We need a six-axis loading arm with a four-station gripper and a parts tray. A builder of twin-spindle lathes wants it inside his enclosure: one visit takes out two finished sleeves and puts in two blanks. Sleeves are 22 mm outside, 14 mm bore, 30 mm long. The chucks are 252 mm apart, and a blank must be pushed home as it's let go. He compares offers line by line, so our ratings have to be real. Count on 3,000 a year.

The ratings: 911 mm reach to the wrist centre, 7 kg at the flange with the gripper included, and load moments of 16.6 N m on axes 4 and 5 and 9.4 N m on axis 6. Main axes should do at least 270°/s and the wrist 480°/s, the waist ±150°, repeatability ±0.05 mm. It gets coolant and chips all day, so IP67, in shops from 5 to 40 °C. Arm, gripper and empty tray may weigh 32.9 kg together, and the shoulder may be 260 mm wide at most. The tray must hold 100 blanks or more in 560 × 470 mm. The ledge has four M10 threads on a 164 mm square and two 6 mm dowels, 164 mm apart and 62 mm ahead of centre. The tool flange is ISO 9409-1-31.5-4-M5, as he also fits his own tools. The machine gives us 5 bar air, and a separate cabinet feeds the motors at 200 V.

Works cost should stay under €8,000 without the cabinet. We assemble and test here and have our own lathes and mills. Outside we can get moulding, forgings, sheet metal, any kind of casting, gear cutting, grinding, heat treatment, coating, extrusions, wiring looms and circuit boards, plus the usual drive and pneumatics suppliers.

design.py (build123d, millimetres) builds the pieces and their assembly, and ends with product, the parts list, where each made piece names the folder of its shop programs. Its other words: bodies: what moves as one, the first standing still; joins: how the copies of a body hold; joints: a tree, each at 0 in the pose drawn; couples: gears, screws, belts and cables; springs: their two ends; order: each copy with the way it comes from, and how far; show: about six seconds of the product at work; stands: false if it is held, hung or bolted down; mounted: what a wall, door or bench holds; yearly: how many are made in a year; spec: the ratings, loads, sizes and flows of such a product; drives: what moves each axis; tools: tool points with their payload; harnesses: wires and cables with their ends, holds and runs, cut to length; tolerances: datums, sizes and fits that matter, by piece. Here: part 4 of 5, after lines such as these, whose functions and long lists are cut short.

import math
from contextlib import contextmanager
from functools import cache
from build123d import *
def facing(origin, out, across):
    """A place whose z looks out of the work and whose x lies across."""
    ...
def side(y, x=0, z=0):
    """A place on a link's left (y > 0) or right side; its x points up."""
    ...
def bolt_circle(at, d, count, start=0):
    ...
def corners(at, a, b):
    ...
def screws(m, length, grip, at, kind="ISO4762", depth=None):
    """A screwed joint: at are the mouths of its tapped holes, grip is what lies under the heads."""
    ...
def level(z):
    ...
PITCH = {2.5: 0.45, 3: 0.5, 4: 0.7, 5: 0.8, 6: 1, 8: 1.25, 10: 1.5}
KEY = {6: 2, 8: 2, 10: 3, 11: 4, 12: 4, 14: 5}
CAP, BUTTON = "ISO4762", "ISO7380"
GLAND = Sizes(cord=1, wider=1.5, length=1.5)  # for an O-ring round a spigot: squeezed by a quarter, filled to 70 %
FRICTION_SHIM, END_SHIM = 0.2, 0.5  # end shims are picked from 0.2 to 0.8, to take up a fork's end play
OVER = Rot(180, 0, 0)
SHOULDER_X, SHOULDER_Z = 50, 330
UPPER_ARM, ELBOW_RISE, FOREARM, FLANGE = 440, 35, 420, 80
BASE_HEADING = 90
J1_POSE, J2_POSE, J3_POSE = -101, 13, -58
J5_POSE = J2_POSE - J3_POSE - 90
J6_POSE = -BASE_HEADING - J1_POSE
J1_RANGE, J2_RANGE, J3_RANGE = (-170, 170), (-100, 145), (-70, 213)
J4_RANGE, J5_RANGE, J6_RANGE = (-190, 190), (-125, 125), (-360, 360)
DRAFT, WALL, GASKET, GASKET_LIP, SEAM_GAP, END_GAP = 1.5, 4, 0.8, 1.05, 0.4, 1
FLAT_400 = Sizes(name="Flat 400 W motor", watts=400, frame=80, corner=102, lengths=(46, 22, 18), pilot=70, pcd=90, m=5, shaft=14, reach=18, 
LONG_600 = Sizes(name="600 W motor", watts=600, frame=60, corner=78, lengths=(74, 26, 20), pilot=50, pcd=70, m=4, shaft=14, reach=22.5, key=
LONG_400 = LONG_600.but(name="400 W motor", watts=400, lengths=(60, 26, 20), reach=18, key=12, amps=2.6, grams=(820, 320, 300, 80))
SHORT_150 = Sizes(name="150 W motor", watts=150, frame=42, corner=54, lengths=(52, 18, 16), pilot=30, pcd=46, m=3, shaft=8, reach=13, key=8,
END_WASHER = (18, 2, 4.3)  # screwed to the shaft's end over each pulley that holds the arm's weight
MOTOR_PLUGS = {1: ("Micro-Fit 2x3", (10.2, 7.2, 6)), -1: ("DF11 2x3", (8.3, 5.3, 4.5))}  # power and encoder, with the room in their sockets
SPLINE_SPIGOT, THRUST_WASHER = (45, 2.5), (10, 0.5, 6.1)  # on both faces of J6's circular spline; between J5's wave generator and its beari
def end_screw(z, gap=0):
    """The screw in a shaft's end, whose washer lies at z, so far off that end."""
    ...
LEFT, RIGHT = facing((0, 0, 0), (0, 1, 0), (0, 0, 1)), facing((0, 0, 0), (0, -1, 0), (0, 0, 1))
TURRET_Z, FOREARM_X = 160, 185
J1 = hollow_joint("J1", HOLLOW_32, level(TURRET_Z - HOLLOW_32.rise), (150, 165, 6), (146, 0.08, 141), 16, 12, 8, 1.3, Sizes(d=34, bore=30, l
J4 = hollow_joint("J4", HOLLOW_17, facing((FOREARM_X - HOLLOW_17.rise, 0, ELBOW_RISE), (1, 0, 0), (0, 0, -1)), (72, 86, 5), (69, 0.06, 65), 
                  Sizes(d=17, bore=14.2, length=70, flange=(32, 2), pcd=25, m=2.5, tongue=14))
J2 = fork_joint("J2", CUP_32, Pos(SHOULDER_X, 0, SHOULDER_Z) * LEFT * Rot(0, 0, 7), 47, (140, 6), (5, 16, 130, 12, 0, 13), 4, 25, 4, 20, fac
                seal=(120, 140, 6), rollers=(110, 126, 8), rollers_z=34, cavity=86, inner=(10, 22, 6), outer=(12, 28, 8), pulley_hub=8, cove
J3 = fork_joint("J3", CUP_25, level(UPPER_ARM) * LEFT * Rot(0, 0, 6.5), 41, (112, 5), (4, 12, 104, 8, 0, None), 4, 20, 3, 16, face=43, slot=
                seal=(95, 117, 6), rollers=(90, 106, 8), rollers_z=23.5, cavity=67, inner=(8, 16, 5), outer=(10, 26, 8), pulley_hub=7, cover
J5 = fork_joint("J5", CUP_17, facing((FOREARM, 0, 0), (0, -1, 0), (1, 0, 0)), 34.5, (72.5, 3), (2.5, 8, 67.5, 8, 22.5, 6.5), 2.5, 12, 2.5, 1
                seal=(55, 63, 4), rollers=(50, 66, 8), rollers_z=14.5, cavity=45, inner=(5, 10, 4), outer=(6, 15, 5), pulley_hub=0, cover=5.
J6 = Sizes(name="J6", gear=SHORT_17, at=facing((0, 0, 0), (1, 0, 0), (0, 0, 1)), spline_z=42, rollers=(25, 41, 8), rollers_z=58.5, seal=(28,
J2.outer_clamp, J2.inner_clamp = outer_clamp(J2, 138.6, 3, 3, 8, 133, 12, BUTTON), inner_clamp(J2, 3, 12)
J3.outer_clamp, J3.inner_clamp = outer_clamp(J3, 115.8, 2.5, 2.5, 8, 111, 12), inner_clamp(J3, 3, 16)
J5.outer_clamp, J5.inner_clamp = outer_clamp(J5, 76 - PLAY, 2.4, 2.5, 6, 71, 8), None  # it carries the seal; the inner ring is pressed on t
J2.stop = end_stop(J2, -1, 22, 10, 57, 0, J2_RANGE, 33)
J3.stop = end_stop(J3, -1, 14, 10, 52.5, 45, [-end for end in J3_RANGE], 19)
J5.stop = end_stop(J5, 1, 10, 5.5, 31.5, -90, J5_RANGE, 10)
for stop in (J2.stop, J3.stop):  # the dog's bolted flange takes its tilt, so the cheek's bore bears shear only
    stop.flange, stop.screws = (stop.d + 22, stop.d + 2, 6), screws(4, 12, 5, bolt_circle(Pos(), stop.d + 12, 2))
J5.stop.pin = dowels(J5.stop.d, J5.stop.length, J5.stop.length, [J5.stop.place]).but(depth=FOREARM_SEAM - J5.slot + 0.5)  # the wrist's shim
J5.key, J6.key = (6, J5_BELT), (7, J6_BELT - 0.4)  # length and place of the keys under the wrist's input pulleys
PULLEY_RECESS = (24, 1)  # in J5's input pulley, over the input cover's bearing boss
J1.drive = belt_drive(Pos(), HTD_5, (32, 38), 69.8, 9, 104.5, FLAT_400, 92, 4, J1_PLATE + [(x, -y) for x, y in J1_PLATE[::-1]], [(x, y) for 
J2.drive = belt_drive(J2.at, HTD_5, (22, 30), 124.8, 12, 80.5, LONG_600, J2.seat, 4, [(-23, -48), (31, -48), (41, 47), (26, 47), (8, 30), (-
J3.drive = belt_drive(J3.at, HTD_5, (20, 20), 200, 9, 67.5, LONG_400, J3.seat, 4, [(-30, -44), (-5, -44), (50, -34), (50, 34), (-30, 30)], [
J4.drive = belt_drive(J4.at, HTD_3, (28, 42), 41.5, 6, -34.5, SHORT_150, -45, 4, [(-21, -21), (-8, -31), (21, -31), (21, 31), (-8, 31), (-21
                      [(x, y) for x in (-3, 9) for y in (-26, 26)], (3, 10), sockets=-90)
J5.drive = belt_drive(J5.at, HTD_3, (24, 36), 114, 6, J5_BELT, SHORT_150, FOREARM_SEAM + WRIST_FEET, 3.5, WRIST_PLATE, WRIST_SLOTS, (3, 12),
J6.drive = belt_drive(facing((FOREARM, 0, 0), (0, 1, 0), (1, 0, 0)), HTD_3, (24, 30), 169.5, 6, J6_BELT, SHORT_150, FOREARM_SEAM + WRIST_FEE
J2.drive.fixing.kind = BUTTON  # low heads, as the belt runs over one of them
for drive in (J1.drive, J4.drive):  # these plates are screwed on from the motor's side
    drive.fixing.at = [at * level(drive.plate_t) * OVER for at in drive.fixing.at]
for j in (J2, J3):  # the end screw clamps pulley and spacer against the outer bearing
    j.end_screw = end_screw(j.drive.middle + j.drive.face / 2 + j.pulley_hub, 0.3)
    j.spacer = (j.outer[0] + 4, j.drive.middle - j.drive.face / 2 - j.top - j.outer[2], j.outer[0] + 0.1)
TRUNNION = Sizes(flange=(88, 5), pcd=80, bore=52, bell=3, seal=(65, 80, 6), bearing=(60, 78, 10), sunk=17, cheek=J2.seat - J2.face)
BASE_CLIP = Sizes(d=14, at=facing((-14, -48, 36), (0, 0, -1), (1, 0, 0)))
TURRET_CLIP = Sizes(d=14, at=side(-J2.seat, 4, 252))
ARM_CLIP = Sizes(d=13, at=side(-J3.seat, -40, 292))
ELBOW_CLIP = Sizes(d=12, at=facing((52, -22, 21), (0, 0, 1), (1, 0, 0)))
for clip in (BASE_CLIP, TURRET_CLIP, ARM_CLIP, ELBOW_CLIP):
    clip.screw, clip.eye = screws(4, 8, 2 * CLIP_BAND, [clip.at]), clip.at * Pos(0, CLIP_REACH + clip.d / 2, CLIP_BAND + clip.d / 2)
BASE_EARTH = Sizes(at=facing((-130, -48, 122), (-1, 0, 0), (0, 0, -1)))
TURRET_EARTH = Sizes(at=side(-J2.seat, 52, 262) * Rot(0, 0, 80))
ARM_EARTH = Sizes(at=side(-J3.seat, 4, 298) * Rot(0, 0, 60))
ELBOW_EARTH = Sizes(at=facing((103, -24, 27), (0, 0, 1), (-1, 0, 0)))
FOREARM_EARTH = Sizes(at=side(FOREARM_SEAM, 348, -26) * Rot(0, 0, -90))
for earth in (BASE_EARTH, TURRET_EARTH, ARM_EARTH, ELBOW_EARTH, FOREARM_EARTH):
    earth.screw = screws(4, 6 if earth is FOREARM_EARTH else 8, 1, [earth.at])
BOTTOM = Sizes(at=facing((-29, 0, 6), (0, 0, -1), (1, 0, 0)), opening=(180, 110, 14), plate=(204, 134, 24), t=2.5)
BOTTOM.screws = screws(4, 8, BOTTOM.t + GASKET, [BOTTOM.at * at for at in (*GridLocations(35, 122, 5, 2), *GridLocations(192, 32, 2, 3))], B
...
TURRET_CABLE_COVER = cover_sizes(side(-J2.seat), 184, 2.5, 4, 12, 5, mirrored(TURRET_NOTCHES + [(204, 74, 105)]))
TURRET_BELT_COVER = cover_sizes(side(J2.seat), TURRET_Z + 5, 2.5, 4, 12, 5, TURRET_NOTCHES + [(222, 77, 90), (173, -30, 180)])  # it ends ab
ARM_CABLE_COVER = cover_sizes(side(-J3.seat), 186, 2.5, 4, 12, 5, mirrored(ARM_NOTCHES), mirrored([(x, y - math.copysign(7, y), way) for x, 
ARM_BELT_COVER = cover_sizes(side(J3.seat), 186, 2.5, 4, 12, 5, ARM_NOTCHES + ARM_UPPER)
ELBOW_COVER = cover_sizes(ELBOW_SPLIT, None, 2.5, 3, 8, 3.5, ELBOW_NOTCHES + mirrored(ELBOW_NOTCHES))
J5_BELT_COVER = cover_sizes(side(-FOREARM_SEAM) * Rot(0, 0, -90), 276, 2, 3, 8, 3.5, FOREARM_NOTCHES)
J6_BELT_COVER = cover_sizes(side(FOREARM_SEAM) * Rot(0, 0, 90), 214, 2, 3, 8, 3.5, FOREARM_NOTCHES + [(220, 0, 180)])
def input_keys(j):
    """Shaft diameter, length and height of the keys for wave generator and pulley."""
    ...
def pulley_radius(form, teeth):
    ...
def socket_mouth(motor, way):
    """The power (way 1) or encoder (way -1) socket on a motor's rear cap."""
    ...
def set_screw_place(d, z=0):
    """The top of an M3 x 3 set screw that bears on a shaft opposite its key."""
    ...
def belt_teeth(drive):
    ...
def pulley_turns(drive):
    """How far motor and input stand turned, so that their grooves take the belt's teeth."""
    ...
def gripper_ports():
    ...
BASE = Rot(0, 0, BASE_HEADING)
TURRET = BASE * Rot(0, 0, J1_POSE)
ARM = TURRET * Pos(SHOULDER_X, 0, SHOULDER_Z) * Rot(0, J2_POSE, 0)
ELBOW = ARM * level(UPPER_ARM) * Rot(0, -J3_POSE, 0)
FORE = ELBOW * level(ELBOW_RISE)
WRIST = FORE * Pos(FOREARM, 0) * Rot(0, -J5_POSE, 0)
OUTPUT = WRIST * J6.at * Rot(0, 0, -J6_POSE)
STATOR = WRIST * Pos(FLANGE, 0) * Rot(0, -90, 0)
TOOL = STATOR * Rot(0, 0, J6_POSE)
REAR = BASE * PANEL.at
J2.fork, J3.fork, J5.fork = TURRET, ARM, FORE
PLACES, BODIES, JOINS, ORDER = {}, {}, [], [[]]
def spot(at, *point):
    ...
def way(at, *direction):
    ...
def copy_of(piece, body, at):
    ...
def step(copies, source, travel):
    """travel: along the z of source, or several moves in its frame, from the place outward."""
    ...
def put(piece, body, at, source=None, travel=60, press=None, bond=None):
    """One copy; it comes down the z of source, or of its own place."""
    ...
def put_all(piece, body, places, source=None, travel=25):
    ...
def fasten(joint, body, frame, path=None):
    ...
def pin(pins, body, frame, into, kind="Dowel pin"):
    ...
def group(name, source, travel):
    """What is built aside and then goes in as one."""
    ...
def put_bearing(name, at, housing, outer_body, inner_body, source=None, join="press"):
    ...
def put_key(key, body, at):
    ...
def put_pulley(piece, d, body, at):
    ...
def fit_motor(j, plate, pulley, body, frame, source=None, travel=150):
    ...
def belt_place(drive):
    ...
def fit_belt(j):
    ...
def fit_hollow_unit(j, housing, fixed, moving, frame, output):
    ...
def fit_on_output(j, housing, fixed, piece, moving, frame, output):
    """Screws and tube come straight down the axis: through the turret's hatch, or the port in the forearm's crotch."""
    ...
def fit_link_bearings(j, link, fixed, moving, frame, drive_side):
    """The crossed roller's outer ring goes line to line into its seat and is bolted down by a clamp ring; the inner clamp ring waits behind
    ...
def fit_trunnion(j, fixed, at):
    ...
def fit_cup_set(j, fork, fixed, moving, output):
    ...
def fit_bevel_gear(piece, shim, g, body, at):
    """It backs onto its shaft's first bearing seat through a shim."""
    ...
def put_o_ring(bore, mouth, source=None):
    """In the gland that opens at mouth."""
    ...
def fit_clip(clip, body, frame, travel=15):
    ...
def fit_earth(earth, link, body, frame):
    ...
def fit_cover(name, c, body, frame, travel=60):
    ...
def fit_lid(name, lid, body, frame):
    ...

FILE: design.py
def build_waist():
    base = put("Base", "base", BASE)
    fit_hollow_unit(J1, base, "base", "turret", BASE, TURRET * J1.at)
    J1.belt = put("J1 belt", "base", BASE * belt_place(J1.drive), OVER, 120)
    fit_motor(J1, "J1 motor plate", "J1 motor pulley", "base", BASE, OVER, 120)
    fit_clip(BASE_CLIP, "base", BASE, [(0, 0, 3), (0, -20, 0), (0, 0, 60)])
    fit_on_output(J1, base, "base", "Turret", "turret", TURRET, TURRET * J1.at)
    stop = put("Stop block", "base", BASE * STOP.at, travel=15)
    fasten(STOP.screws, "base", BASE * STOP.at)
    for at in STOP.buffers:
        put("Stop pad", "base", BASE * STOP.at * at, travel=10, bond=stop)
    fit_motor(J2, "J2 motor plate", "J2 motor pulley", "turret", TURRET)
    fit_lid("Hatch", HATCH, "turret", TURRET)
    fit_clip(TURRET_CLIP, "turret", TURRET)
    fit_earth(TURRET_EARTH, "Turret-1", "turret", TURRET)


def build_shoulder():
    with group("upper arm", ARM, 200):
        fit_link_bearings(J2, put("Upper arm", "upper arm", ARM), "turret", "upper arm", ARM, LEFT)
    fit_trunnion(J2, "turret", TURRET * J2_PIVOT)
    fit_cup_set(J2, "Turret-1", "turret", "upper arm", ARM * LEFT)
    fit_belt(J2)
    fit_motor(J3, "J3 motor plate", "J3 motor pulley", "upper arm", ARM)
    fit_clip(ARM_CLIP, "upper arm", ARM)
    fit_earth(ARM_EARTH, "Upper arm-1", "upper arm", ARM)


def build_elbow():
    with group("elbow", ARM, 220):
        elbow = put("Elbow housing", "elbow", ELBOW)
        fit_link_bearings(J3, elbow, "upper arm", "elbow", ELBOW, LEFT)
    fit_trunnion(J3, "upper arm", ARM * J3_PIVOT)
    fit_cup_set(J3, "Upper arm-1", "upper arm", "elbow", ELBOW * LEFT)
    fit_belt(J3)
    fit_clip(ELBOW_CLIP, "elbow", ELBOW)
    fit_earth(ELBOW_EARTH, elbow, "elbow", ELBOW)
    fit_hollow_unit(J4, elbow, "elbow", "forearm", ELBOW, FORE * J4_OUTPUT)
    back_and_up = [(-14, 0, 0), (0, 0, 90)]
    J4.belt = put("J4 belt", "elbow", ELBOW * belt_place(J4.drive), ELBOW, back_and_up)
    fit_motor(J4, "J4 motor plate", "J4 motor pulley", "elbow", ELBOW, ELBOW, back_and_up)  # its screws are driven from behind, over the sloping seam
    fit_on_output(J4, elbow, "elbow", "Forearm", "forearm", FORE, FORE * J4_OUTPUT)
    put("Port cap", "forearm", FORE * DRIVER_PORT.at, press="Forearm-1")


def build_wrist():
    nose_at, cross_at, turn = WRIST * J6.at, WRIST * CROSS_AT, pulley_turns(J6.drive)[1]
    cross, pinion = FORE * J6.drive.axis * Rot(0, 0, turn), nose_at * Rot(0, 0, 180 / PINION.teeth - 90 - (turn + J5_POSE) * WHEEL.teeth / PINION.teeth)
    with group("wrist head", FORE * J4_OUTPUT, 100):
        head = put("Wrist head", "wrist", WRIST)
        fit_link_bearings(J5, head, "forearm", "wrist", WRIST, RIGHT)
        with group("J6 input shaft", nose_at, 50):
            shaft = put("J6 input shaft", "J6 input", pinion)
            floating = put_bearing("Pinion bearing", pinion * level(J6_SHAFT.bearings[0]), head, "wrist", "J6 input", pinion * OVER, None)
            locating = put_bearing("J6 input bearing", pinion * level(J6_SHAFT.bearings[1]), head, "wrist", "J6 input")
            JOINS.extend([shaft, ring, "press"] for ring in (floating, locating))
            J6.pinion = fit_bevel_gear("Bevel pinion", "Pinion shim", PINION, "J6 input", pinion)
        put("Bearing retainer", "wrist", nose_at)
        fasten(RETAINER.screws, "wrist", nose_at)
        put("Spacer", "J6 input", pinion * level(RETAINER.z))
        put_key(J6_SHAFT.keys[1], "J6 input", pinion)
        J6.wave = put("J6 wave generator", "J6 input", pinion * level(J6.spline_z + J6.gear.w) * OVER, nose_at)
        put("Shaft circlip", "J6 input", pinion * level(J6_GROOVE[1]) * OVER, nose_at)
        pin(J6.spline_pin, "wrist", nose_at, head, "Diamond pin")
        put_o_ring(SPLINE_SPIGOT[0], nose_at * level(NECK_END))
        with group("wrist nose", nose_at, 30):
            nose = put("Wrist nose", "wrist", nose_at)
            put_bearing("J6 crossed roller", nose_at * level(J6.rollers_z), nose, "wrist", "flange", join=None)
            put_o_ring(NOSE_NUT.neck, nose_at * level(NOSE_NUT.z + GLAND.length))
            nut = put("Nose nut", "wrist", nose_at)
            put("Lip seal 28x35", "wrist", nose_at * level(NOSE.end - J6.seal[2]), press=nut)
            put("Tool flange", "flange", OUTPUT)
            put("Flange nut", "flange", OUTPUT, OUTPUT * OVER)
            put("J6 friction shim", "flange", OUTPUT * level(J6.floor) * OVER)
            J6.output = put("J6 flexspline", "flange", OUTPUT * level(J6.spline_z + J6.gear.w) * OVER)
            fasten(J6.hub_screws, "flange", OUTPUT)
            put_o_ring(SPLINE_SPIGOT[0], nose_at * level(NECK_END + J6.gear.w) * OVER)
            put("J6 circular spline", "wrist", nose_at * level(J6.spline_z), nose_at * OVER)
        fasten(J6.spline_screws, "wrist", nose_at)
        put("Set screw M3x3", "wrist", nose_at * J6.oil_port.at[0] * level(-0.2), travel=10, bond=nose)  # oil plug, in thread sealant
    fit_cup_set(J5, "Forearm-1", "forearm", "wrist", WRIST * RIGHT)
    pin(J5.stop.pin, "forearm", FORE * J5_PIVOT, "Forearm-1", "Stop pin")
    fit_earth(FOREARM_EARTH, "Forearm-1", "forearm", FORE)
    put_o_ring(WRIST_TRUNNION.spigot, cross_at * level(WRIST_TRUNNION.foot))
    with group("wrist trunnion", cross_at, 50):
        trunnion = put("Wrist trunnion", "wrist", cross_at)
        outer = put_bearing("Pulley bearing", cross * level(CROSS_SHAFT.bearings[1]), trunnion, "wrist", "J6 cross shaft", cross * OVER)
        put("Lip seal 10x19", "wrist", cross_at * level(CROSS_SHAFT.bearings[1] - 1 - CROSS_SHAFT.seal[2]), cross_at * OVER, press=trunnion)
        with group("J6 cross shaft", cross_at * OVER, 50):
            shaft = put("J6 cross shaft", "J6 cross shaft", cross)
            inner = put_bearing("Wheel bearing", cross * level(CROSS_SHAFT.bearings[0]), trunnion, "wrist", "J6 cross shaft", cross * OVER)
            JOINS.extend([shaft, ring, "press"] for ring in (inner, outer))
            J6.wheel = fit_bevel_gear("Bevel wheel", "Wheel shim", WHEEL, "J6 cross shaft", cross)
    fasten(WRIST_TRUNNION.screws, "wrist", cross_at)
    cap_at = FORE * J6.drive.axis
    put("Wrist shim", "forearm", cap_at)
    with group("wrist bearing cap", cap_at, 40):
        cap = put("Wrist bearing cap", "forearm", cap_at)
        JOINS.append([trunnion, put_bearing("Wrist bearing", cap_at * level(WRIST_TRUNNION.shoulder), cap, "forearm", "wrist", cap_at * OVER), "press"])
        put("Lip seal 30x37", "forearm", cap_at * level(J5.face + END_GAP + WRIST_CAP.seal[2]) * OVER, press=cap)
    fasten(WRIST_CAP.screws, "forearm", cap_at)
    put_key(CROSS_SHAFT.keys[1], "J6 cross shaft", cross)
    J6.pulley = put_pulley("J6 input pulley", WHEEL.bore, "J6 cross shaft", cross * level(J6.drive.middle))
    for j in (J5, J6):
        fit_motor(j, "Wrist motor plate", "Wrist motor pulley", "forearm", FORE, travel=100)
        fit_belt(j)


def close_up():
    fit_earth(BASE_EARTH, "Base-1", "base", BASE)
    put("Connector plate gasket", "base", REAR)
    with group("connector plate", REAR, 70):
        put("Connector plate", "base", REAR)
        put("Main socket", "base", REAR * SOCKET.at)
        fasten(SOCKET.screws, "base", REAR)
        put("Air union", "base", REAR * AIR_INLET)
        put("Panel nut", "base", REAR * AIR_INLET * level(-PANEL.t), REAR * OVER)
        put("Bonded seal", "base", REAR * EARTH_STUD.at[0], travel=10)
        fasten(EARTH_STUD, "base", REAR)
        put("Earth nut", "base", REAR * EARTH_STUD.inside * level(1), travel=10)
        posts = corners(REAR * BOARD.at, *BOARD.holes)
        put_all("Board standoff", "base", posts)
        put("Backup board", "base", REAR * BOARD.at * level(BOARD.stand))
        fasten(screws(3, 6, BOARD.size[2], [at * level(BOARD.stand) for at in posts], BUTTON), "base", Pos())
        put("Battery case", "base", REAR * BATTERY.at)
        put_all("Cell", "base", corners(REAR * BATTERY.at * level(BATTERY.out - BATTERY.cell[1]), BATTERY.cell[0] + 1, BATTERY.cell[0] + 1), travel=60)
        put("Battery lid", "base", REAR * BATTERY.at)
        fasten(BATTERY.screws, "base", REAR)
    fasten(PANEL.screws, "base", BASE)
    fit_lid("Bottom plate", BOTTOM, "base", BASE)
    fit_cover("Turret cable cover", TURRET_CABLE_COVER, "turret", TURRET, [(0, 0, 32), (100, 0, 0)])  # from above, past the stop
    fit_cover("Turret belt cover", TURRET_BELT_COVER, "turret", TURRET)
    fit_cover("Arm cable cover", ARM_CABLE_COVER, "upper arm", ARM)
    fit_cover("Arm belt cover", ARM_BELT_COVER, "upper arm", ARM)
    fit_cover("J5 belt cover", J5_BELT_COVER, "forearm", FORE)
    fit_cover("J6 belt cover", J6_BELT_COVER, "forearm", FORE)
    put("Elbow cover gasket", "elbow", ELBOW * ELBOW_SPLIT)
    with group("elbow cover", ELBOW, 70):
        put("Elbow cover", "elbow", ELBOW)
        put("Valve gasket", "elbow", ELBOW * VALVE.at, ELBOW * OVER)
        put("Valve block", "elbow", ELBOW * VALVE.at, ELBOW * OVER)
        put("Outlet nut", "elbow", ELBOW * VALVE.face * level(VALVE.nut[1]))
        put("Silencer", "elbow", ELBOW * VALVE.at * VALVE.vent)
        put("Tool socket", "elbow", ELBOW * TOOL_SOCKET.at)
        put("Socket nut", "elbow", ELBOW * TOOL_SOCKET.at * level(-CROWN_T), ELBOW * OVER)
    fasten(ELBOW_COVER.screws, "elbow", ELBOW)
    put("Hose coupling", "elbow", ELBOW * COUPLING.at, travel=25)
    put("Main plug", "base", REAR * SOCKET.at)


def put_face_rings(bore, body, mouths):
    put_all(f"O-ring {bore:g}x{GLAND.cord}", body, [at * level(-GLAND.wider / 4) for at in mouths], travel=10)


def fit_swivel():
    with group("feed-through", TOOL, 40):
        stator, rotor = step([copy_of("Feed-through stator", "wrist", STATOR), copy_of("Feed-through rotor", "flange", TOOL)], TOOL, 0)
        pin(SWIVEL.stay, "wrist", STATOR, stator)
        pin(TOOL_PIN, "flange", TOOL, rotor)
        put("Tool spigot", "flange", TOOL)
        put_face_rings(SWIVEL.rings[0], "wrist", [STATOR * at for at in SWIVEL.inlets])
        manifold = put("Manifold", "wrist", STATOR)
        fasten(MANIFOLD.screws, "wrist", STATOR)
        for at in MANIFOLD.plugs.at:
            put("Set screw M5x5", "wrist", STATOR * at * level(-0.2), travel=10, bond=manifold)  # in thread sealant
        put_all("Straight fitting", "wrist", MANIFOLD_INLETS)
        put_face_rings(SWIVEL.rings[1], "flange", [at * level(-HUB.floor) for at in HUB_OUTLETS])


def fit_pusher(k, at):
    p, name, pushed = PUSHER, f"pusher {k + 1}", PUSHED * (k == LOADED)
    star_at, seats = at * level(p.rest + pushed), [at * level(p.seat) * post for post in p.posts]
    with group(name + " guide", at * OVER, 40):
        guide = put("Pusher guide", "flange", at)
        for place in seats:
            put("Pusher bush", "flange", place, at * OVER, 15, press=guide)
    fasten(p.screws, "flange", at)
    coils = put_all("Loaded pusher spring" if pushed else "Pusher spring", "flange", [star_at * post for post in p.posts], at * OVER, 40)
    put("Pusher star", name, star_at, at * OVER, 20)
    put_all("Pusher post", name, [star_at * post for post in p.posts], travel=65)
    SPRINGS.extend({"copy": coil, "from": ["flange", spot(place)], "to": [name, spot(star_at * post)]} for coil, place, post in zip(coils, seats, p.posts))
    PUSHERS.append((name, star_at, p.travel - pushed))


def build_gripper():
    with group("gripper", TOOL * OVER, 60):
        put("Gripper plate", "flange", TOOL)
        with group("gripper hub", TOOL * OVER, 30):
            pin(HUB.pin, "flange", TOOL, put("Gripper hub", "flange", TOOL))
        fasten(HUB.screws, "flange", TOOL)
        for k, station in enumerate(STATIONS):
            at, closed = TOOL * station, JAW_POSE[k]
            with group(f"gripper {k + 1}", TOOL * OVER, 60):
                jaws = [(f"jaw {k + 1}{letter}", at * Rot(0, 0, angle) * Pos(-closed, 0)) for letter, angle in zip("abc", GRIPPER.angles)]
                body, *slides = step([copy_of("Gripper body", "flange", at)] + [copy_of("Gripper jaw", name, place) for name, place in jaws], at, 0)
                for (name, place), slide in zip(jaws, slides):
                    put("Finger", name, place, at * OVER)
                    fasten(FINGER.screws, name, place)
                    JAWS.append((name, place, closed, [body, slide]))
                if k in PUSHER.stations:
                    fit_pusher(k, at)
                put_all("Elbow fitting", "flange", GRIPPER_INLETS[2 * k:2 * k + 2])
            fasten(GRIPPER.screws, "flange", at)
        put("Peg spacer", "flange", TOOL * PEG.at * OVER, travel=20)
        put("Peg", "flange", TOOL * PEG.at, TOOL * OVER, 20)
        fasten(PEG.screw, "flange", TOOL * PEG.at)
        fit_swivel()
    fasten(TOOL_SCREWS, "flange", TOOL)
    put_all("Tee fitting", "flange", HUB_OUTLETS)


def set_tray():
    with group("tray", Pos(), 30):
        tray = put("Tray", "base", TRAY.at)
        put_all("Tray foot", "base", [TRAY.at * at for at in TRAY_FEET.at])
    filled = [TRAY.at * Pos(x, y, TRAY.t - TRAY.pocket[1]) for k, (x, y) in enumerate(POCKETS[TRAY.empty * TRAY.rows:]) if k != TRAY.taken]
    JOINS.extend([sleeve, tray, "rests"] for sleeve in put_all("Workpiece sleeve", "base", filled))
    put("Workpiece sleeve", "flange", TOOL * STATIONS[LOADED] * level(HELD_Z) * OVER, travel=20)


MANIFOLD_INLETS, HUB_OUTLETS = [STATOR * at for at in MANIFOLD.ports.at], [TOOL * at for at in HUB.ports.at]
GRIPPER_INLETS = [TOOL * station * port * Rot(0, 0, 180 * (k in (1, 2))) for k, station in enumerate(STATIONS) for port in gripper_ports()]
JAWS, PUSHERS, SPRINGS = [], [], []
for stage in (build_waist, build_shoulder, build_elbow, build_wrist, close_up, build_gripper, set_tray):
    stage()


# ---- Pieces
YELLOW, CHARCOAL, BLACK_ANODISED = "#f0be00 paint", "#232427 paint", "black anodised aluminium"


def threads(*joints):
    return [{"male": False, "d": j.m, "pitch": PITCH[j.m], "from": spot(at), "to": spot(at, 0, 0, -j.depth)} for j in joints for at in j.at]


def thread(male, d, pitch, start, end):
    return {"male": male, "d": d, "pitch": pitch, "from": [0, 0, start], "to": [0, 0, end]}


def made(material, finish, *names, **more):
    return {name: {"folder": name.lower().replace(" ", "_"), "material": material, "finish": finish, **more} for name in names}

def bought(name, material, finish, grams, **more):
    return {"bought": name, "material": material, "finish": finish, "grams": grams, **more}


def motor_pieces(m):
    name = f"AC servo motor {m.watts} W, 200 V, {m.frame} frame, 3000 rpm rated, {m.rpm} at most, with 24 V spring brake and absolute encoder"
    return {m.name + " stator": bought(name, "steel", "black paint", m.grams[0], threads=threads(screws(m.m, 0, 0, bolt_circle(Pos(), m.pcd, 4, 45), depth=8))),
            m.name + " rotor": bought(name, "steel", "bright steel", m.grams[1], threads=threads(end_screw(m.reach)) if m.tapped else []),
            m.name + " brake": bought(name, "steel", "grey steel", m.grams[2]),
            m.name + " encoder": bought(name, "PBT-GF30", "#c0281e plastic", m.grams[3])}


def hollow_pieces(j):
    g = j.gear
    name = f"hollow-shaft strain wave reducer with output pilot, {'lightweight' if j is J1 else 'high-torque'}, size {g.size}, ratio {g.ratio}, {g.rated} N m"
    return {j.name + " reducer housing": bought(name, "alloy steel", "grey steel", g.grams[0]),
            j.name + " reducer output": bought(name, "bearing steel", "bright steel", g.grams[1], threads=threads(j.output_screws)),
            j.name + " reducer input": bought(name, "alloy steel", "bright steel", g.grams[2], threads=threads(j.pulley_screws))}


def cup_pieces(j):
    g = j.gear
    kind = "short cup set for oil, with solid wave generator" if j is J6 else "high-torque cup set with Oldham coupling"
    name = f"strain wave reducer, {kind}, size {g.size}, ratio {g.ratio}, {g.rated} N m"
    return {**{f"{j.name} {part}": bought(name, "alloy steel", "bright steel", grams) for part, grams in zip(("circular spline", "flexspline", "wave generator"), g.grams)},
            j.name + " friction shim": bought(f"diamond-coated friction shim for a size {g.size} flexspline", "spring steel", "grey steel", ring_grams((g.bore, g.boss[0], FRICTION_SHIM), 6.5))}


def ring_grams(size, density):
    return round(math.pi / 4 * (size[1] ** 2 - size[0] ** 2) * size[2] * density / 1000, 1)


def bearing_pieces(piece, kind, size):
    name = "{} {} x {} x {}".format(kind, *size)
    return {f"{piece} {ring} ring": bought(name, "bearing steel", "ground steel", ring_grams(size, 3.2)) for ring in ("outer", "inner")}


def pulley_piece(d, end, hole, hub=0, metal="aluminium", recess=None):
    r, density = pulley_radius(d.form, d.teeth[end]), {"aluminium": 2.5, "steel": 7.2}[metal]
    more, less = (", one face recessed {} x {}".format(*recess), ring_grams((hole, *recess), density)) if recess else ("", 0)
    return bought(f"timing pulley HTD {d.form.pitch}M, {d.teeth[end]} teeth, {d.width} mm belt, {metal}, bore {hole}, keyway{more}", metal, "blackened steel" if metal == "steel" else metal,
                  round(ring_grams((hole, 2 * r, d.face), density) + ring_grams((hole, 2 * hole, hub), density) - less, 1),
                  threads=[] if hub else threads(screws(3, 0, 0, [set_screw_place(2 * r - 6)], depth=r - hole / 2)))


def bevel_piece(g, grams):
    return bought(f"bevel gear, module {BEVEL_MODULE}, {g.teeth} teeth to run with {g.mate}, bore {g.bore}, case hardened and ground", "case-hardening steel 16MnCr5", "ground steel", grams,
                  threads=threads(screws(3, 0, 0, [set_screw_place(g.hub - 6, g.screw)], depth=(g.hub - g.bore) / 2)))


def belt_piece(d):
    length = belt_teeth(d) * d.form.pitch
    return bought(f"timing belt round-tooth {d.form.pitch} mm, {d.width} wide, endless, {length} long", "rubber", "black rubber", round(length * d.width * d.form.pitch / 1350, 1), flexible=True)


COVERS = ["Turret cable cover", "Turret belt cover", "Arm cable cover", "Arm belt cover", "Elbow cover", "J5 belt cover", "J6 belt cover"]
SEALED_C3, OPEN_C3 = "sealed ball bearing, clearance C3,", "open ball bearing, clearance C3,"  # on the fast shafts, where both rings are pressed
AXES, FORKS = (J1, J2, J3, J4, J5, J6), (J2, J3, J5)
GRIPPER_UNIT, MAIN_CONNECTOR, BATTERY_UNIT = "three-jaw pneumatic gripper, cylinder bore 25, stroke 3 a jaw", "heavy-duty connector with flange gasket, size 16B, 72 contacts, 250 V 10 A", "panel battery case 4 x C, 6 V, IP67, with lid, gaskets and leads"
SWIVEL_UNIT = "pneumatic rotary feed-through, four ways, 10 bar, with its own bearings and seals, for a flange to ISO 9409-1-31.5-4-M5"
PIECES = {
    **made("aluminium A356", CHARCOAL, "Base"),
    **made("aluminium A356", YELLOW, "Turret", "Upper arm", "Elbow housing", "Forearm", "Wrist head"),
    **made("aluminium A380", YELLOW, *COVERS),
    **made("rubber NBR", "black rubber", *[name + " gasket" for name in COVERS + ["Hatch", "Bottom plate", "Connector plate", "Valve"]]),
    **made("aluminium 5052-H32", CHARCOAL, "Connector plate", "Bottom plate"),
    **made("aluminium 5052-H32", YELLOW, "Hatch"),
    **made("aluminium 6061-T6", "aluminium", "J1 motor plate", "J2 motor plate", "J3 motor plate", "Wrist motor plate"),
    **made("structural steel S355", "zinc steel", "Stop block"),
    **made("aluminium 5052-H32", "aluminium", "J4 motor plate"),
    **made("structural steel S355", "blackened steel", "J2 clamp ring", "J3 clamp ring", "J2 inner clamp ring", "J3 inner clamp ring"),
    **made("stainless steel 420", "ground steel", "J1 seal track", "J4 seal track"),
    **made("stainless steel 304", "stainless steel", "Bearing retainer", "Trunnion shim", "Wrist shim"),
    **made("aluminium 7075-T6", "aluminium", *[j.name + part for j in FORKS for part in (" reducer sleeve", " input cover")], "Cable trunnion", "Wrist trunnion", "Wrist bearing cap", "J5 clamp ring"),
    **made("steel C45", "bright steel", *[j.name + part for j in FORKS for part in (" clamp hub", " input shaft")], "J6 input shaft", "J6 cross shaft"),
    **made("aluminium 6061-T6", "aluminium", "J1 ring pulley", "J4 ring pulley", "Gripper plate", "Tool spigot"),
    **made("aluminium 6061-T6", BLACK_ANODISED, "Manifold"),
    **made("steel C45", YELLOW, "Wrist nose", threads=[thread(False, NOSE_NUT.thread, FINE_PITCH, NOSE.end, NOSE.end - NOSE_NUT.threaded - 0.2)]),
    **made("stainless steel 303", "stainless steel", "Nose nut", threads=[thread(True, NOSE_NUT.thread, FINE_PITCH, NOSE.end - NOSE_NUT.threaded, NOSE.end)]),
    **made("steel C45", "bright steel", "Flange nut", threads=[thread(False, FLANGE_NUT.thread, FINE_PITCH, J6.rollers_z - 1, FLANGE_NUT.z)]),
    **made("alloy steel 42CrMo4", "blackened steel", "Tool flange", threads=[thread(True, FLANGE_NUT.thread, FINE_PITCH, J6.floor, J6.rollers_z - 1)]),
    **made("aluminium 7075-T6", BLACK_ANODISED, "Finger"),
    **made("acetal (POM)", "white plastic", "J1 cable tube", "J4 cable tube"),
    **made("FR4", "green plastic", "Backup board"),
    **made("phenolic laminate", "#c8622d plastic", "Tray"),
    **made("steel C45", "zinc steel", "J2 stop dog", "J3 stop dog"),
    **made("TPU", "black rubber", *[j.name + " stop buffer" for j in FORKS]),  # 95 Shore A
    **made("aluminium 6061-T6", "aluminium", "Gripper hub"),
    **made("aluminium 6061-T6", BLACK_ANODISED, "Pusher guide", "Peg"),
    **made("structural steel S355", "blackened steel", "Pusher star"),
    **made("spring steel", "blackened steel", "Pusher spring", "Loaded pusher spring"),
    **motor_pieces(FLAT_400), **motor_pieces(LONG_600), **motor_pieces(LONG_400), **motor_pieces(SHORT_150),
    **hollow_pieces(J1), **cup_pieces(J2), **cup_pieces(J3), **hollow_pieces(J4), **cup_pieces(J5), **cup_pieces(J6),
    **bearing_pieces("Support bearing", "thin section ball bearing, clearance C3,", TRUNNION.bearing),
    **bearing_pieces("Wrist bearing", "sealed ball bearing", WRIST_BEARING), **bearing_pieces("Pulley bearing", SEALED_C3, CROSS_SHAFT.sizes[1]),
    **bearing_pieces("Wheel bearing", OPEN_C3, CROSS_SHAFT.sizes[0]),
    **bearing_pieces("Pinion bearing", "open ball bearing", J6_SHAFT.sizes[0]), **bearing_pieces("J6 input bearing", OPEN_C3, J6_SHAFT.sizes[1]),
    **{name + " motor pulley": pulley_piece(j.drive, 0, j.drive.motor.shaft) for name, j in zip(("J1", "J2", "J3", "J4", "Wrist"), AXES)},
    **{j.name + " input pulley": pulley_piece(j.drive, 1, j.outer[0], j.pulley_hub) for j in (J2, J3)},
    "J5 input pulley": pulley_piece(J5.drive, 1, J5.outer[0], metal="steel", recess=PULLEY_RECESS), "J6 input pulley": pulley_piece(J6.drive, 1, WHEEL.bore, metal="steel"),
    **{j.name + " pulley spacer": bought("ground spacer ring {} x {} x {:g}".format(j.outer[0], *j.spacer), "steel", "bright steel", ring_grams((j.outer[0], *j.spacer), 7.8)) for j in (J2, J3)},
    "End washer": bought("shaft end washer {2} x {0} x {1}".format(*END_WASHER), "steel", "blackened steel", 3.8),
    **{j.name + " belt": belt_piece(j.drive) for j in AXES},
    **{"Lip seal {}x{}".format(*s.seal): bought("rotary shaft seal {} x {} x {}, nbr".format(*s.seal), "rubber NBR", "black rubber", ring_grams(s.seal, 1.6)) for s in (*AXES, TRUNNION, WRIST_CAP, CROSS_SHAFT)},
    **{f"Key {KEY[d]}x{n}": bought(f"parallel key DIN6885 A {KEY[d]} x {KEY[d]} x {n}, cut to length", "steel C45", "bright steel", round(KEY[d] ** 2 * n * 0.0075, 2))
       for keys in (*map(input_keys, FORKS), CROSS_SHAFT.keys) for d, n, _ in keys},
    **{name: {"bought": f"{BUTTON if name.startswith('Button') else CAP} {name.split()[-1]}", "finish": "blackened steel"} for name in PLACES if name.startswith(("Cap screw", "Button screw"))},
    **{name: bought(f"P-clip {name.split()[-1]} mm, band 10 wide, nylon, M4", "PA6", "black plastic", 1) for name in PLACES if name.startswith("Cable clip")},
    **{kind.title() + " fitting": bought(f"push-in pneumatic fitting M5, {f.hose} mm tube, {kind}", "brass", finish, 5, threads=[thread(True, 5, 0.8, 0, -f.thread)])
       for kind, f, finish in (("straight", LOOP_FITTING, "black plastic"), ("elbow", FITTING, "light grey plastic"), ("tee", FITTING, "light grey plastic"))},
    **{name: {"bought": f"ISO4026 {name.split()[-1]}"} for name in PLACES if name.startswith("Set screw")},
    "Earth nut": {"bought": "ISO4032 M4"},
    "Bonded seal": bought("bonded sealing washer M4, 4.1 x 7 x 1, steel with a nitrile lip", "steel", "zinc steel", 0.15),
    **{name: {"bought": f"ISO2338 {name.split()[-1]}"} for name in PLACES if name.startswith("Dowel pin")},
    **{f"Diamond pin {p.d}x{p.length}": bought(f"diamond locating pin {p.d} x {p.length}, shank m6, head d9, hardened", "steel", "ground steel", ring_grams((0, p.d, p.length), 6.2)) for p in (J1.flange_pin, J4.flange_pin, J6.spline_pin)},
    "Stop pin 10x16": bought("hardened pull dowel DIN 7979 10 x 16", "steel", "ground steel", 8.5),
    "Stop pad": bought("rubber buffer pad {} x {} x {}, nbr, 90 Shore A".format(*STOP.pad), "rubber NBR", "black rubber", 0.8),
    "Port cap": bought(f"sealing end cap {DRIVER_PORT.d} x {DRIVER_PORT.t}, nbr on a steel shell", "rubber NBR", YELLOW, 9),
    "Bevel pinion": bevel_piece(PINION, 12), "Bevel wheel": bevel_piece(WHEEL, 23),
    **{name: {"bought": f"ORING {name.split()[-1]}", "material": "rubber NBR"} for name in PLACES if name.startswith("O-ring")},
    "Shaft circlip": bought("shaft circlip DIN 471 6 x 0.7", "spring steel", "blackened steel", 0.14, flexible=True),
    "Pinion shim": bought("shim ring 6 x 10 x 1", "steel", "bright steel", 0.4),
    "Wheel shim": bought("shim ring 8 x 12 x 1", "steel", "bright steel", 0.5),
    "Spacer": bought("ground spacer ring 6 x 14 x 4", "steel", "bright steel", 3.9),
    "Thrust washer": bought("hardened shim ring 6 x 10 x 0.5", "steel", "bright steel", 0.2),
    "Silencer": bought("flat pneumatic silencer M5, sintered", "brass", "nickel", 1.5, threads=[thread(True, 5, 0.8, 0, -FITTING.thread)]),
    "Main socket": bought(MAIN_CONNECTOR, "aluminium", CHARCOAL, 150),
    "Main plug": bought(MAIN_CONNECTOR, "aluminium", CHARCOAL, 220),
    "Battery case": bought(BATTERY_UNIT, "ABS", "black plastic", 60),
    "Battery lid": bought(BATTERY_UNIT, "ABS", "black plastic", 18),
    "Cell": bought("alkaline cell LR14, size C, 1.5 V", "steel", "#b87333 paint", 66),
    "Air union": bought("push-in bulkhead union, 4 mm tube, M12 x 1, with sealing ring", "brass", "nickel", 14, threads=[thread(True, UNION_D, 1, 0, -14)]),
    "Tool socket": bought("circular connector M8, 8 pins, flush panel socket with O-ring and leads, 30 V, 1.5 A", "brass", "nickel", 6, threads=[thread(True, TOOL_SOCKET.d, TOOL_SOCKET.pitch, 0, -TOOL_SOCKET.deep)]),
    "Socket nut": bought("panel nut M10 x 0.75", "brass", "nickel", 1.2, threads=[thread(False, TOOL_SOCKET.d, TOOL_SOCKET.pitch, 0, -TOOL_SOCKET.nut[1])]),
    "Outlet nut": bought("panel nut M16 x 1", "brass", "nickel", 3, threads=[thread(False, VALVE.neck[0], 1, 0, -VALVE.nut[1])]),
    "Panel nut": bought("panel nut M12 x 1", "brass", "nickel", 2, threads=[thread(False, UNION_D, 1, 0, -UNION_NUT[1])]),
    "Board standoff": bought("male-female hexagon standoff M3 x 6 + 4", "brass", "nickel", 1.3, threads=[thread(True, 3, 0.5, 0, -PANEL.t), thread(False, 3, 0.5, BOARD.stand, 0.7)]),
    "Tray foot": bought("male-female hexagon standoff M4 x 20 + 8", "steel", "zinc steel", 6.5, threads=[thread(True, TRAY_FEET.m, PITCH[TRAY_FEET.m], 0, -TRAY_FEET.length)]),
    "Valve block": bought("block of two double solenoid valves 5/2, 24 V DC 0.4 W, with a four-way multipole outlet M16 x 1 and a common vent M5", "aluminium", "light grey plastic", 140,
                          threads=[thread(True, VALVE.neck[0], 1, VALVE.neck[1], 0), *threads(screws(5, 0, 0, [VALVE.vent], depth=6))]),
    "Hose coupling": bought("pneumatic multipole elbow plug for four 6 mm tubes, keyed, with seals and union nut M16 x 1", "aluminium", "#8d93a6 plastic", 18, threads=[thread(False, VALVE.neck[0], 1, -COUPLING.nut[1], 0)]),
    "Feed-through stator": bought(SWIVEL_UNIT, "aluminium", BLACK_ANODISED, 110, threads=threads(MANIFOLD.screws)),
    "Feed-through rotor": bought(SWIVEL_UNIT, "aluminium", BLACK_ANODISED, 85),
    "Pusher post": bought("shoulder screw 4 x 30, M3 x 4", "steel", "blackened steel", 4, threads=[thread(True, PUSHER.stud[0], PITCH[PUSHER.stud[0]], 0, -PUSHER.stud[1])]),
    "Pusher bush": bought("flanged plain bearing 4 x 6 x 12, polymer", "acetal (POM)", "black plastic", 0.3),
    "Peg spacer": bought("round spacer {2} x {0} x {1}".format(*PEG.spacer), "aluminium", "aluminium", 3.8),
    "Gripper body": bought(GRIPPER_UNIT, "aluminium", "aluminium", 115, threads=threads(GRIPPER.screws, PUSHER.screws, screws(5, 0, 0, gripper_ports(), depth=5.5))),
    "Gripper jaw": bought(GRIPPER_UNIT, "steel", "blackened steel", 12, threads=threads(FINGER.screws)),
    "Workpiece sleeve": bought("workpiece: turned sleeve 22 x 14 x 30", "steel", "grey steel", 53, prop=True),
}
PIECES["Cap screw M8x30"]["finish"] = "zinc steel"
PIECES["J6 circular spline"]["finish"] = YELLOW  # its rim is painted with the neck
for j in (*FORKS, J6):
    PIECES |= bearing_pieces(j.name + " crossed roller", "crossed roller bearing with one-piece rings", j.rollers)
for j in FORKS:
    PIECES |= bearing_pieces(j.name + " inner bearing", "ball bearing", j.inner) | bearing_pieces(j.name + " outer bearing", SEALED_C3, j.outer)


# ---- A hollow unit's pilot and its pin hole are finished in one set-up, and held close to each other.
def clocked(at, pilot, pins, pilot_z, hole_z):
    return {"features": [{"at": spot(at * level(pins.at[0].position.Z + pilot_z)), "d": pilot, "size": "H7", "position": 0.03}, {"at": spot(at * pins.at[0] * level(hole_z)), "position": 0.02}]}


TOLERANCES = {"Base": clocked(J1.at, J1.gear.body, J1.flange_pin, -3, -3), "Turret": clocked(J1.at, J1.gear.output, J1.output_pin, -1, 3),
              "Elbow housing": clocked(J4.at, J4.gear.body, J4.flange_pin, -3, -3), "Forearm": clocked(J4_OUTPUT, J4.gear.output, J4.output_pin, -1, 3)}


# ---- Joints, gearing and drives, in N m and degrees a second at the joint. Rated is the lesser of what motor and reducer give without end.
# Peak is the amplifier's limit. With J2 at its peak and J1 at full speed, J1's bearing sees 360 N m of the 580 that it is allowed.
# The wrist's motors have 0.48 N m: after belt, gears and seals, 20 N m at J4 and J5 and 11 at J6, for allowed loads of 16.6 and 9.4.
JOINTS, COUPLES, DRIVES = [], [], []
for j, on, moves, at, pose, limits, rating in ((J1, "base", "turret", BASE * level(TURRET_Z), J1_POSE, J1_RANGE, (70, 160, 370)),
                                               (J2, "turret", "upper arm", ARM * LEFT, J2_POSE, J2_RANGE, (153, 245, 310)),
                                               (J3, "upper arm", "elbow", ELBOW * RIGHT, J3_POSE, J3_RANGE, (76, 137, 410)),
                                               (J4, "elbow", "forearm", ELBOW * J4.at, 0, J4_RANGE, (20, 34, 550)),
                                               (J5, "forearm", "wrist", WRIST * RIGHT, J5_POSE, J5_RANGE, (20, 34, 545)),
                                               (J6, "wrist", "flange", TOOL, J6_POSE, J6_RANGE, (11, 23, 1000))):
    n, belt_axis = j.name, j.mount * j.drive.axis
    JOINTS += [{"name": n, "type": "hinge", "on": on, "moves": moves, "at": spot(at), "axis": way(at), "range": [end - pose for end in limits]},
               {"name": n + " input", "type": "hinge", "on": on, "moves": n + " input", "at": spot(at), "axis": way(at)},
               {"name": n + " rotor", "type": "hinge", "on": j.motor_body, "moves": n + " rotor", "at": spot(j.mount * j.drive.shaft), "axis": way(belt_axis if j is J6 else at)}]
    COUPLES.append({"follows": n + " input", "drive": n, "ratio": -j.gear.ratio, "between": [j.wave, j.output], "unit": True})
    if j is J6:
        JOINTS.append({"name": "J6 cross shaft", "type": "hinge", "on": on, "moves": "J6 cross shaft", "at": spot(belt_axis), "axis": way(belt_axis)})
        COUPLES.append({"follows": "J6 cross shaft", "drive": "J6 input", "ratio": PINION.teeth / WHEEL.teeth, "between": [j.wheel, j.pinion]})
    COUPLES.append({"follows": n + " rotor", "drive": "J6 cross shaft" if j is J6 else n + " input", "between": [j.motor_pulley, j.pulley], "belt": j.belt})
    DRIVES.append({"joint": n, "by": [j.stator, j.rotor], **dict(zip(("rated", "peak", "speed"), rating)), "brake": True, **({"with": "J5"} if j is J6 else {})})
for name, at, closed, pair in JAWS:  # one piston and wedge move a gripper's three jaws together; each is listed with its share of the force
    JOINTS.append({"name": name, "type": "slide", "on": "flange", "moves": name, "at": spot(at, GRIPPER.jaw[0], 0, -GRIPPER.high), "axis": way(at, -1, 0, 0), "range": [-closed, 0 if closed else GRIPPER.stroke]})
    DRIVES.append({"joint": name, "by": pair, "rated": 42, "peak": 50, "speed": 60})
JOINTS += [{"name": name, "type": "slide", "on": "flange", "moves": name, "at": spot(at), "axis": way(at), "range": [0, travel]} for name, at, travel in PUSHERS]




def reach(x, y, z, pitch=-90, roll=0, turn=0):
    """The joint moves that bring the wrist centre to a point; with no more said, the gripper looks down and lies square to the tray."""
    heading, out, up = math.degrees(math.atan2(y, x)), math.hypot(x, y) - SHOULDER_X, z - SHOULDER_Z
    span, lower = math.hypot(out, up), math.hypot(FOREARM, ELBOW_RISE)
    j2 = 90 - math.degrees(math.atan2(up, out) + math.acos((UPPER_ARM ** 2 + span ** 2 - lower ** 2) / (2 * UPPER_ARM * span)))
    j3 = math.degrees(math.acos((UPPER_ARM ** 2 + lower ** 2 - span ** 2) / (2 * UPPER_ARM * lower)) - math.atan2(ELBOW_RISE, FOREARM)) - 90
    angles = (heading - BASE_HEADING - J1_POSE, j2 - J2_POSE, j3 - J3_POSE, roll, j2 - j3 + pitch - J5_POSE, turn - heading - J6_POSE)
    return {j.name: round(angle, 2) for j, angle in zip(AXES, angles)}


def jaws(travel):
    return {name: travel for name, _, closed, _ in JAWS if not closed}


PICK_X, PICK_Y, PICK_Z = spot(TRAY.at * Pos(0, POCKET_PITCH), *POCKETS[(TRAY.empty + 4) * TRAY.rows - 1], TRAY.t - TRAY.pocket[1] + SLEEVE[2] + FLANGE + PLATE_T - HELD_Z)
SHOW = [{"move": reach(PICK_X, PICK_Y, PICK_Z + 55, turn=90), "seconds": 0.9}, {"move": reach(PICK_X, PICK_Y, PICK_Z, turn=90), "seconds": 0.4},
        {"move": jaws(CLOSING - 0.1), "seconds": 0.3}, {"move": reach(PICK_X, PICK_Y, PICK_Z + 55, turn=90), "seconds": 0.4},
        {"move": reach(300, 480, 720, -30, 0, 45), "seconds": 1.1}, {"move": reach(-240, 660, 560, 0, 60, 150), "seconds": 1.1},
        {"move": jaws(0), "seconds": 0.3}, {"move": {j.name: 0 for j in AXES}, "seconds": 1.6}]


# ---- Wiring. The controller stands in a cabinet of its own; every rail comes from it through the main connector.
#   200 V three-phase, one servo amplifier an axis: J1 2.6 A, J2 4.2 A, J3 2.6 A, J4 to J6 1.5 A; pins 1 to 36 with earths and brakes, to each motor's power plug
#   24 V brake outputs, 0.4 A each: the brakes close without current, and the cabinet's stop button cuts them and the amplifiers
#   5 V, 0.6 A: pins 49 and 50 to the backup board, and through its fuse to the six encoders; their serial pairs return on pins 37 to 48
#   6 V from the four cells: through the board's 220 ohms, which hold a short to 27 mA, and its diode to the encoders' turn counters
#   24 V input and output card, 1 A: pins 51 to 58 to the tool socket, pins 59 to 63 to the four valve coils
#   air, 5 bar: from the union in the connector plate to the valves, and from there outside the arm and through J6's feed-through to the gripper; the valves exhaust outside, through the silencer
#   earth: from the socket's earth screws to the connector plate and the base, and by an AWG16 wire from screw to screw on turret, upper arm, elbow and forearm (0.04 ohm in all;
#     each ring terminal is a 2.5 mm2 one, for two wires); every motor has its own earth wire as well, and the covers are earthed by their screws' bare seats
# The wires are fine-stranded and lie loose in their braid, so that each twists by itself. A data pair is two 0.9 mm ETFE cores, a spiral screen and a 0.3 mm jacket.
# J1's turn is taken up by a coil in the base, J3's by a loop under the arm's cable cover and J4's by a loop round the elbow's barrel
# Power and encoder plugs are of two families that don't intermate.
# The main socket's contacts are crimped, not soldered, and the data pairs' screens end on its frame
FINE_WIRE = "0.14 mm2"  # the least that the main socket's crimp contacts take
MOTOR_LEADS = (("U", "red"), ("V", "white"), ("W", "black"), ("PE", "green-yellow"), ("BRAKE+", "orange"), ("BRAKE-", "grey"))
ENCODER_LEADS = (("+5V", "red"), ("GND", "black"), ("VBAT", "violet"))
TOOL_LEADS = (("IN1", "white"), ("+24V", "brown"), ("IN2", "green"), ("IN3", "yellow"), ("IN4", "grey"), ("IN5", "pink"), ("0V", "blue"), ("IN6", "red"))
VALVE_LEADS = (("VALVE+24V", "brown"), ("OUT1", "white"), ("OUT2", "green"), ("OUT3", "yellow"), ("OUT4", "grey"))
TOOL_PLUG = ELBOW * facing((92, -29, 62), (0, 0, -1), (1, 0, 0))  # the plug pair that lets the elbow cover come off


def ring_terminal(earth):
    return end(earth.link, "ring M4", earth.frame * earth.at * facing((0, 0, 0), (1, 0, 0), (0, 0, 1)))


def end(copy, by, at, **more):
    return {"on": copy, "by": by, "at": spot(at), "out": way(at), "row": way(at, 1, 0, 0), **more}


def breakout(frame, point, along):
    return {"at": spot(frame, *point), "along": way(frame, *along)}


def led(frame, *points):
    return [spot(frame, *point) for point in points]


def coil(at, radius, start, turns, rise):
    """Points at each quarter turn of a loose coil, which rises so far along the z of at; negative turns go clockwise."""
    count = round(4 * abs(turns))
    return [spot(at * Rot(0, 0, start + 360 * turns * k / count), radius, 0, rise * k / count) for k in range(count + 1)]


def hose(start, finish, fitting=FITTING):
    return {"kind": "blue PU hose", "d": fitting.hose, "from": start, "to": finish}


def braided(*via):
    return {"via": list(via), "cover": "braid"}


def motor_runs(axis, hold, lengths, frame, *points, **more):
    return [{"via": [hold, length, *led(frame, *points), f"{plug}{axis}"], **more} for plug, length in zip(("power", "signal"), lengths)]

def arm_harness():
    insert = REAR * SOCKET.at * level(-PANEL.t - 1) * OVER
    ends = {"main": end("Main socket-1", "solder", insert, pins={"PE": spot(insert, 8, SOCKET.earths / 2), **{str(k + 1): spot(insert, (k % 6 - 2.5) * 4, (k // 6 - 5.5) * 5) for k in range(63)}}),
            "board": {"board": "Backup board-1", "ref": "J1"},
            "air": end("Air union-1", "fitting", REAR * AIR_INLET * level(-14) * OVER),
            "tool": {"by": "JST SM 8", "mates": "Tool socket lead.plug", "at": spot(TOOL_PLUG), "out": way(TOOL_PLUG), "row": way(TOOL_PLUG, 1, 0, 0), "body": "elbow"},
            "coils": end("Valve block-1", "JST PH 5", ELBOW * VALVE.at * VALVE.socket),
            "valves": end("Valve block-1", "fitting", ELBOW * VALVE.at * VALVE.inlet)}
    wires, cables = [["5V_IN", "main.49", "board.19", "AWG24 PTFE red", 0.6], ["GND", "main.50", "board.20", "AWG24 PTFE black", 0.6]], [hose("air", "valves")]
    for k, j in enumerate(AXES):
        motor, power, signal = j.drive.motor, f"power{k + 1}", f"signal{k + 1}"
        for name, which in ((power, 1), (signal, -1)):
            ends[name] = end(j.encoder, MOTOR_PLUGS[which][0], j.mount * j.drive.case * socket_mouth(motor, which))
        for pin, (net, colour) in enumerate(MOTOR_LEADS, 1):
            size = FINE_WIRE if pin > 4 else "AWG20" if motor.amps > 2 else "AWG24"
            wires.append(["PE" if net == "PE" else f"{j.name}_{net}", f"main.{6 * k + pin}", f"{power}.{pin}", f"{size} PTFE flex {colour}", 0.4 if pin > 4 else motor.amps * (pin < 4)])
        wires += [[net, f"board.{6 * pin + k + 1}", f"{signal}.{pin + 1}", f"AWG28 PTFE flex {colour}", 0.1] for pin, (net, colour) in enumerate(ENCODER_LEADS)]
        cables.append({"kind": "2x0.14 screened twisted pair robot cable", "d": 2.7, "from": "main", "to": signal,
                       "cores": [[f"{j.name}_DATA{sign}", str(37 + 2 * k + n), str(4 + n), colour, 0.02] for n, (sign, colour) in enumerate((("+", "blue"), ("-", "white")))]})
    for name, first, leads, amps in (("tool", 50, TOOL_LEADS, 0.2), ("coils", 58, VALVE_LEADS, 0.04)):
        wires += [[net, f"main.{first + pin}", f"{name}.{pin}", f"{FINE_WIRE} PTFE flex {colour}", amps] for pin, (net, colour) in enumerate(leads, 1)]
    earths = {f"earth{k + 1}": ring_terminal(earth) for k, earth in enumerate((TURRET_EARTH, ARM_EARTH, ELBOW_EARTH, FOREARM_EARTH))}
    chain = ["main.PE", *[name + ".1" for name in earths]]
    ends |= earths
    wires += [["PE", start, finish, "AWG16 PTFE flex green-yellow"] for start, finish in zip(chain, chain[1:])]
    holds = {name: {"by": clip.copy, **breakout(clip.frame * clip.eye, (0, 0, 0), (1, 0, 0))} for name, clip in (("base", BASE_CLIP), ("turret", TURRET_CLIP), ("arm", ARM_CLIP), ("elbow", ELBOW_CLIP))}
    holds |= {"forearm": {"tie": "J4 cable tube-1", **breakout(FORE, (200, 0, -4), (1, 0, 0))}, "panel": breakout(BASE, (-100, -55, 52), (1, 0, 0))}
    runs = [["main", 70, "panel"], ["board", 90, *led(BASE, (-126, 0, 50), (-120, -40, 52)), "panel"], ["air", 135, *led(BASE, (-124, 24, 30), (-122, -34, 36)), "panel"],
            *motor_runs(1, "panel", (75, 65), BASE, (-72, -50, 34)),
            ["panel", 95, "base"],
            braided("base", 1040, *led(BASE, (12, -44, 20), (-2, -8, 14)), *coil(BASE * Pos(26, 4, 14), 36, 135, -2.75, 46), *led(BASE, (0, 0, 88), (0, 0, 130)),
                    *led(TURRET, (-4, 0, 166), (-22, -8, 196), (-32, -45, 204), (-20, -76, 216)), "turret"),
            *motor_runs(2, "turret", (145, 150), TURRET, (2, -80, 274), (18, -82, 255), (4, -76, 222), (-4, -58, 206), cover="braid"),
            ["turret", 70, *led(TURRET, (6, -72, 274)), "earth1"],
            braided("turret", 490, *led(TURRET, (0, -82, 285), (28, -92, 318), (50, -72, 330)), *led(ARM, (0, -36, 0), (-8, -16, 28), (-45, -18, 100), (-57, -25, 190), (-54, -50, 245), (-51, -62, 272)), "arm"),
            *motor_runs(3, "arm", (158, 160), ARM, (-40, -68, 318), (-16, -72, 302), (10, -67, 266), (17, -53, 247), cover="braid"),
            ["arm", 65, *led(ARM, (-36, -61, 314)), "earth2"],
            braided("arm", 400, *led(ARM, (-46, -68, 340), (-31, -74, 400)), *coil(ARM * side(-82, 0, UPPER_ARM), 25, 90, -0.75, -8), *led(ARM, (-16, -60, 434), (-4, -44, 452)),
                    *led(ELBOW, (8, -27, 13), (27, -13, 23)), "elbow"),
            *motor_runs(4, "elbow", (95, 105), ELBOW, (76, -18, 38), (62, -29, 50), (46, -30, 58)),
            ["elbow", 60, *led(ELBOW, (82, -22, 32)), "tool"],
            ["elbow", 45, "earth3"],
            ["elbow", 120, *led(ELBOW, (74, -8, 40), (56, 2, 50), (28, 2, 52)), "coils"],
            ["elbow", 135, *led(ELBOW, (82, -6, 40), (68, 12, 48), (34, 0, 48)), "valves"],
            braided("elbow", 560, *led(ELBOW, (80, -12, 22), (90, -10, -2), (64, -8, -25), (0, -8, -47), (-39, -8, -26), (-45, -8, 14), (-15, -2, 35)), *led(FORE, (120, 0, 0), (185, 0, 0)), "forearm"),
            *motor_runs(5, "forearm", (140, 160), FORE, (218, 4, 14), (236, 8, 32), (280, 14, 30)),
            *motor_runs(6, "forearm", (95, 100), FORE, (218, -8, 14), (232, -24, 32)),
            ["forearm", 165, *led(FORE, (218, 6, -14), (236, 16, -30), (280, 21, -27), (300, 34, -24), (318, 41, -26)), "earth4"]]
    return {"name": "Arm", "after": J6.pulley, "ends": ends, "holds": holds, "runs": runs, "wires": wires, "cables": cables}


def panel_harnesses():
    cells = {"name": "Cells", "after": "Battery case-1", "runs": [["case", 40, "board"]],
             "ends": {"case": end("Battery case-1", "lead", REAR * BATTERY.at * facing((10, -BATTERY.body / 2, -40), (0, -1, 0), (1, 0, 0))), "board": {"board": "Backup board-1", "ref": "J2"}},
             "wires": [["CELLS", "case.1", "board.1", "AWG26 red", 0.01], ["GND", "case.2", "board.2", "AWG26 black", 0.01]]}
    earth = {"name": "Earth", "after": "Air union-1", "runs": [["socket", 52, "plate"]],
             "ends": {"socket": end("Main socket-1", "screw", REAR * SOCKET.at * Pos(0, SOCKET.earths / 2, -PANEL.t - 1) * OVER),
                      "plate": end("Connector plate-1", "ring M4", REAR * EARTH_STUD.inside * facing((0, 0, 0), (1, -1, 0), (0, 0, 1)))},
             "wires": [["PE", "socket.1", "plate.1", "1.5 mm2 green-yellow"]]}
    frame = {"name": "Base earth", "after": BASE_EARTH.copy, "runs": [["socket", 115, *led(BASE, (-136, -50, 42), (-137, -60, 78)), "base"]],
             "ends": {"socket": end("Main socket-1", "screw", REAR * SOCKET.at * Pos(0, -SOCKET.earths / 2, -PANEL.t - 1) * OVER),
                      "base": ring_terminal(BASE_EARTH)},
             "wires": [["PE", "socket.1", "base.1", "1.5 mm2 green-yellow"]]}
    tool = {"name": "Tool socket lead", "after": "Tool socket-1", "runs": [["socket", 42, *led(ELBOW, (89, -20, 99), (91, -28, 88)), "plug"]],
            "ends": {"socket": end("Tool socket-1", "lead", ELBOW * TOOL_SOCKET.at * TOOL_SOCKET.leads, pitch=0.8),
                     "plug": {"by": "JST SM 8", "mates": "Arm.tool", "at": spot(TOOL_PLUG), "out": way(TOOL_PLUG, 0, 0, -1), "row": way(TOOL_PLUG, 1, 0, 0), "body": "elbow"}},
            "wires": [[net, f"socket.{k}", f"plug.{k}", f"AWG28 PTFE flex {colour}", 0.2] for k, (net, colour) in enumerate(TOOL_LEADS, 1)]}
    return [cells, earth, frame, tool]
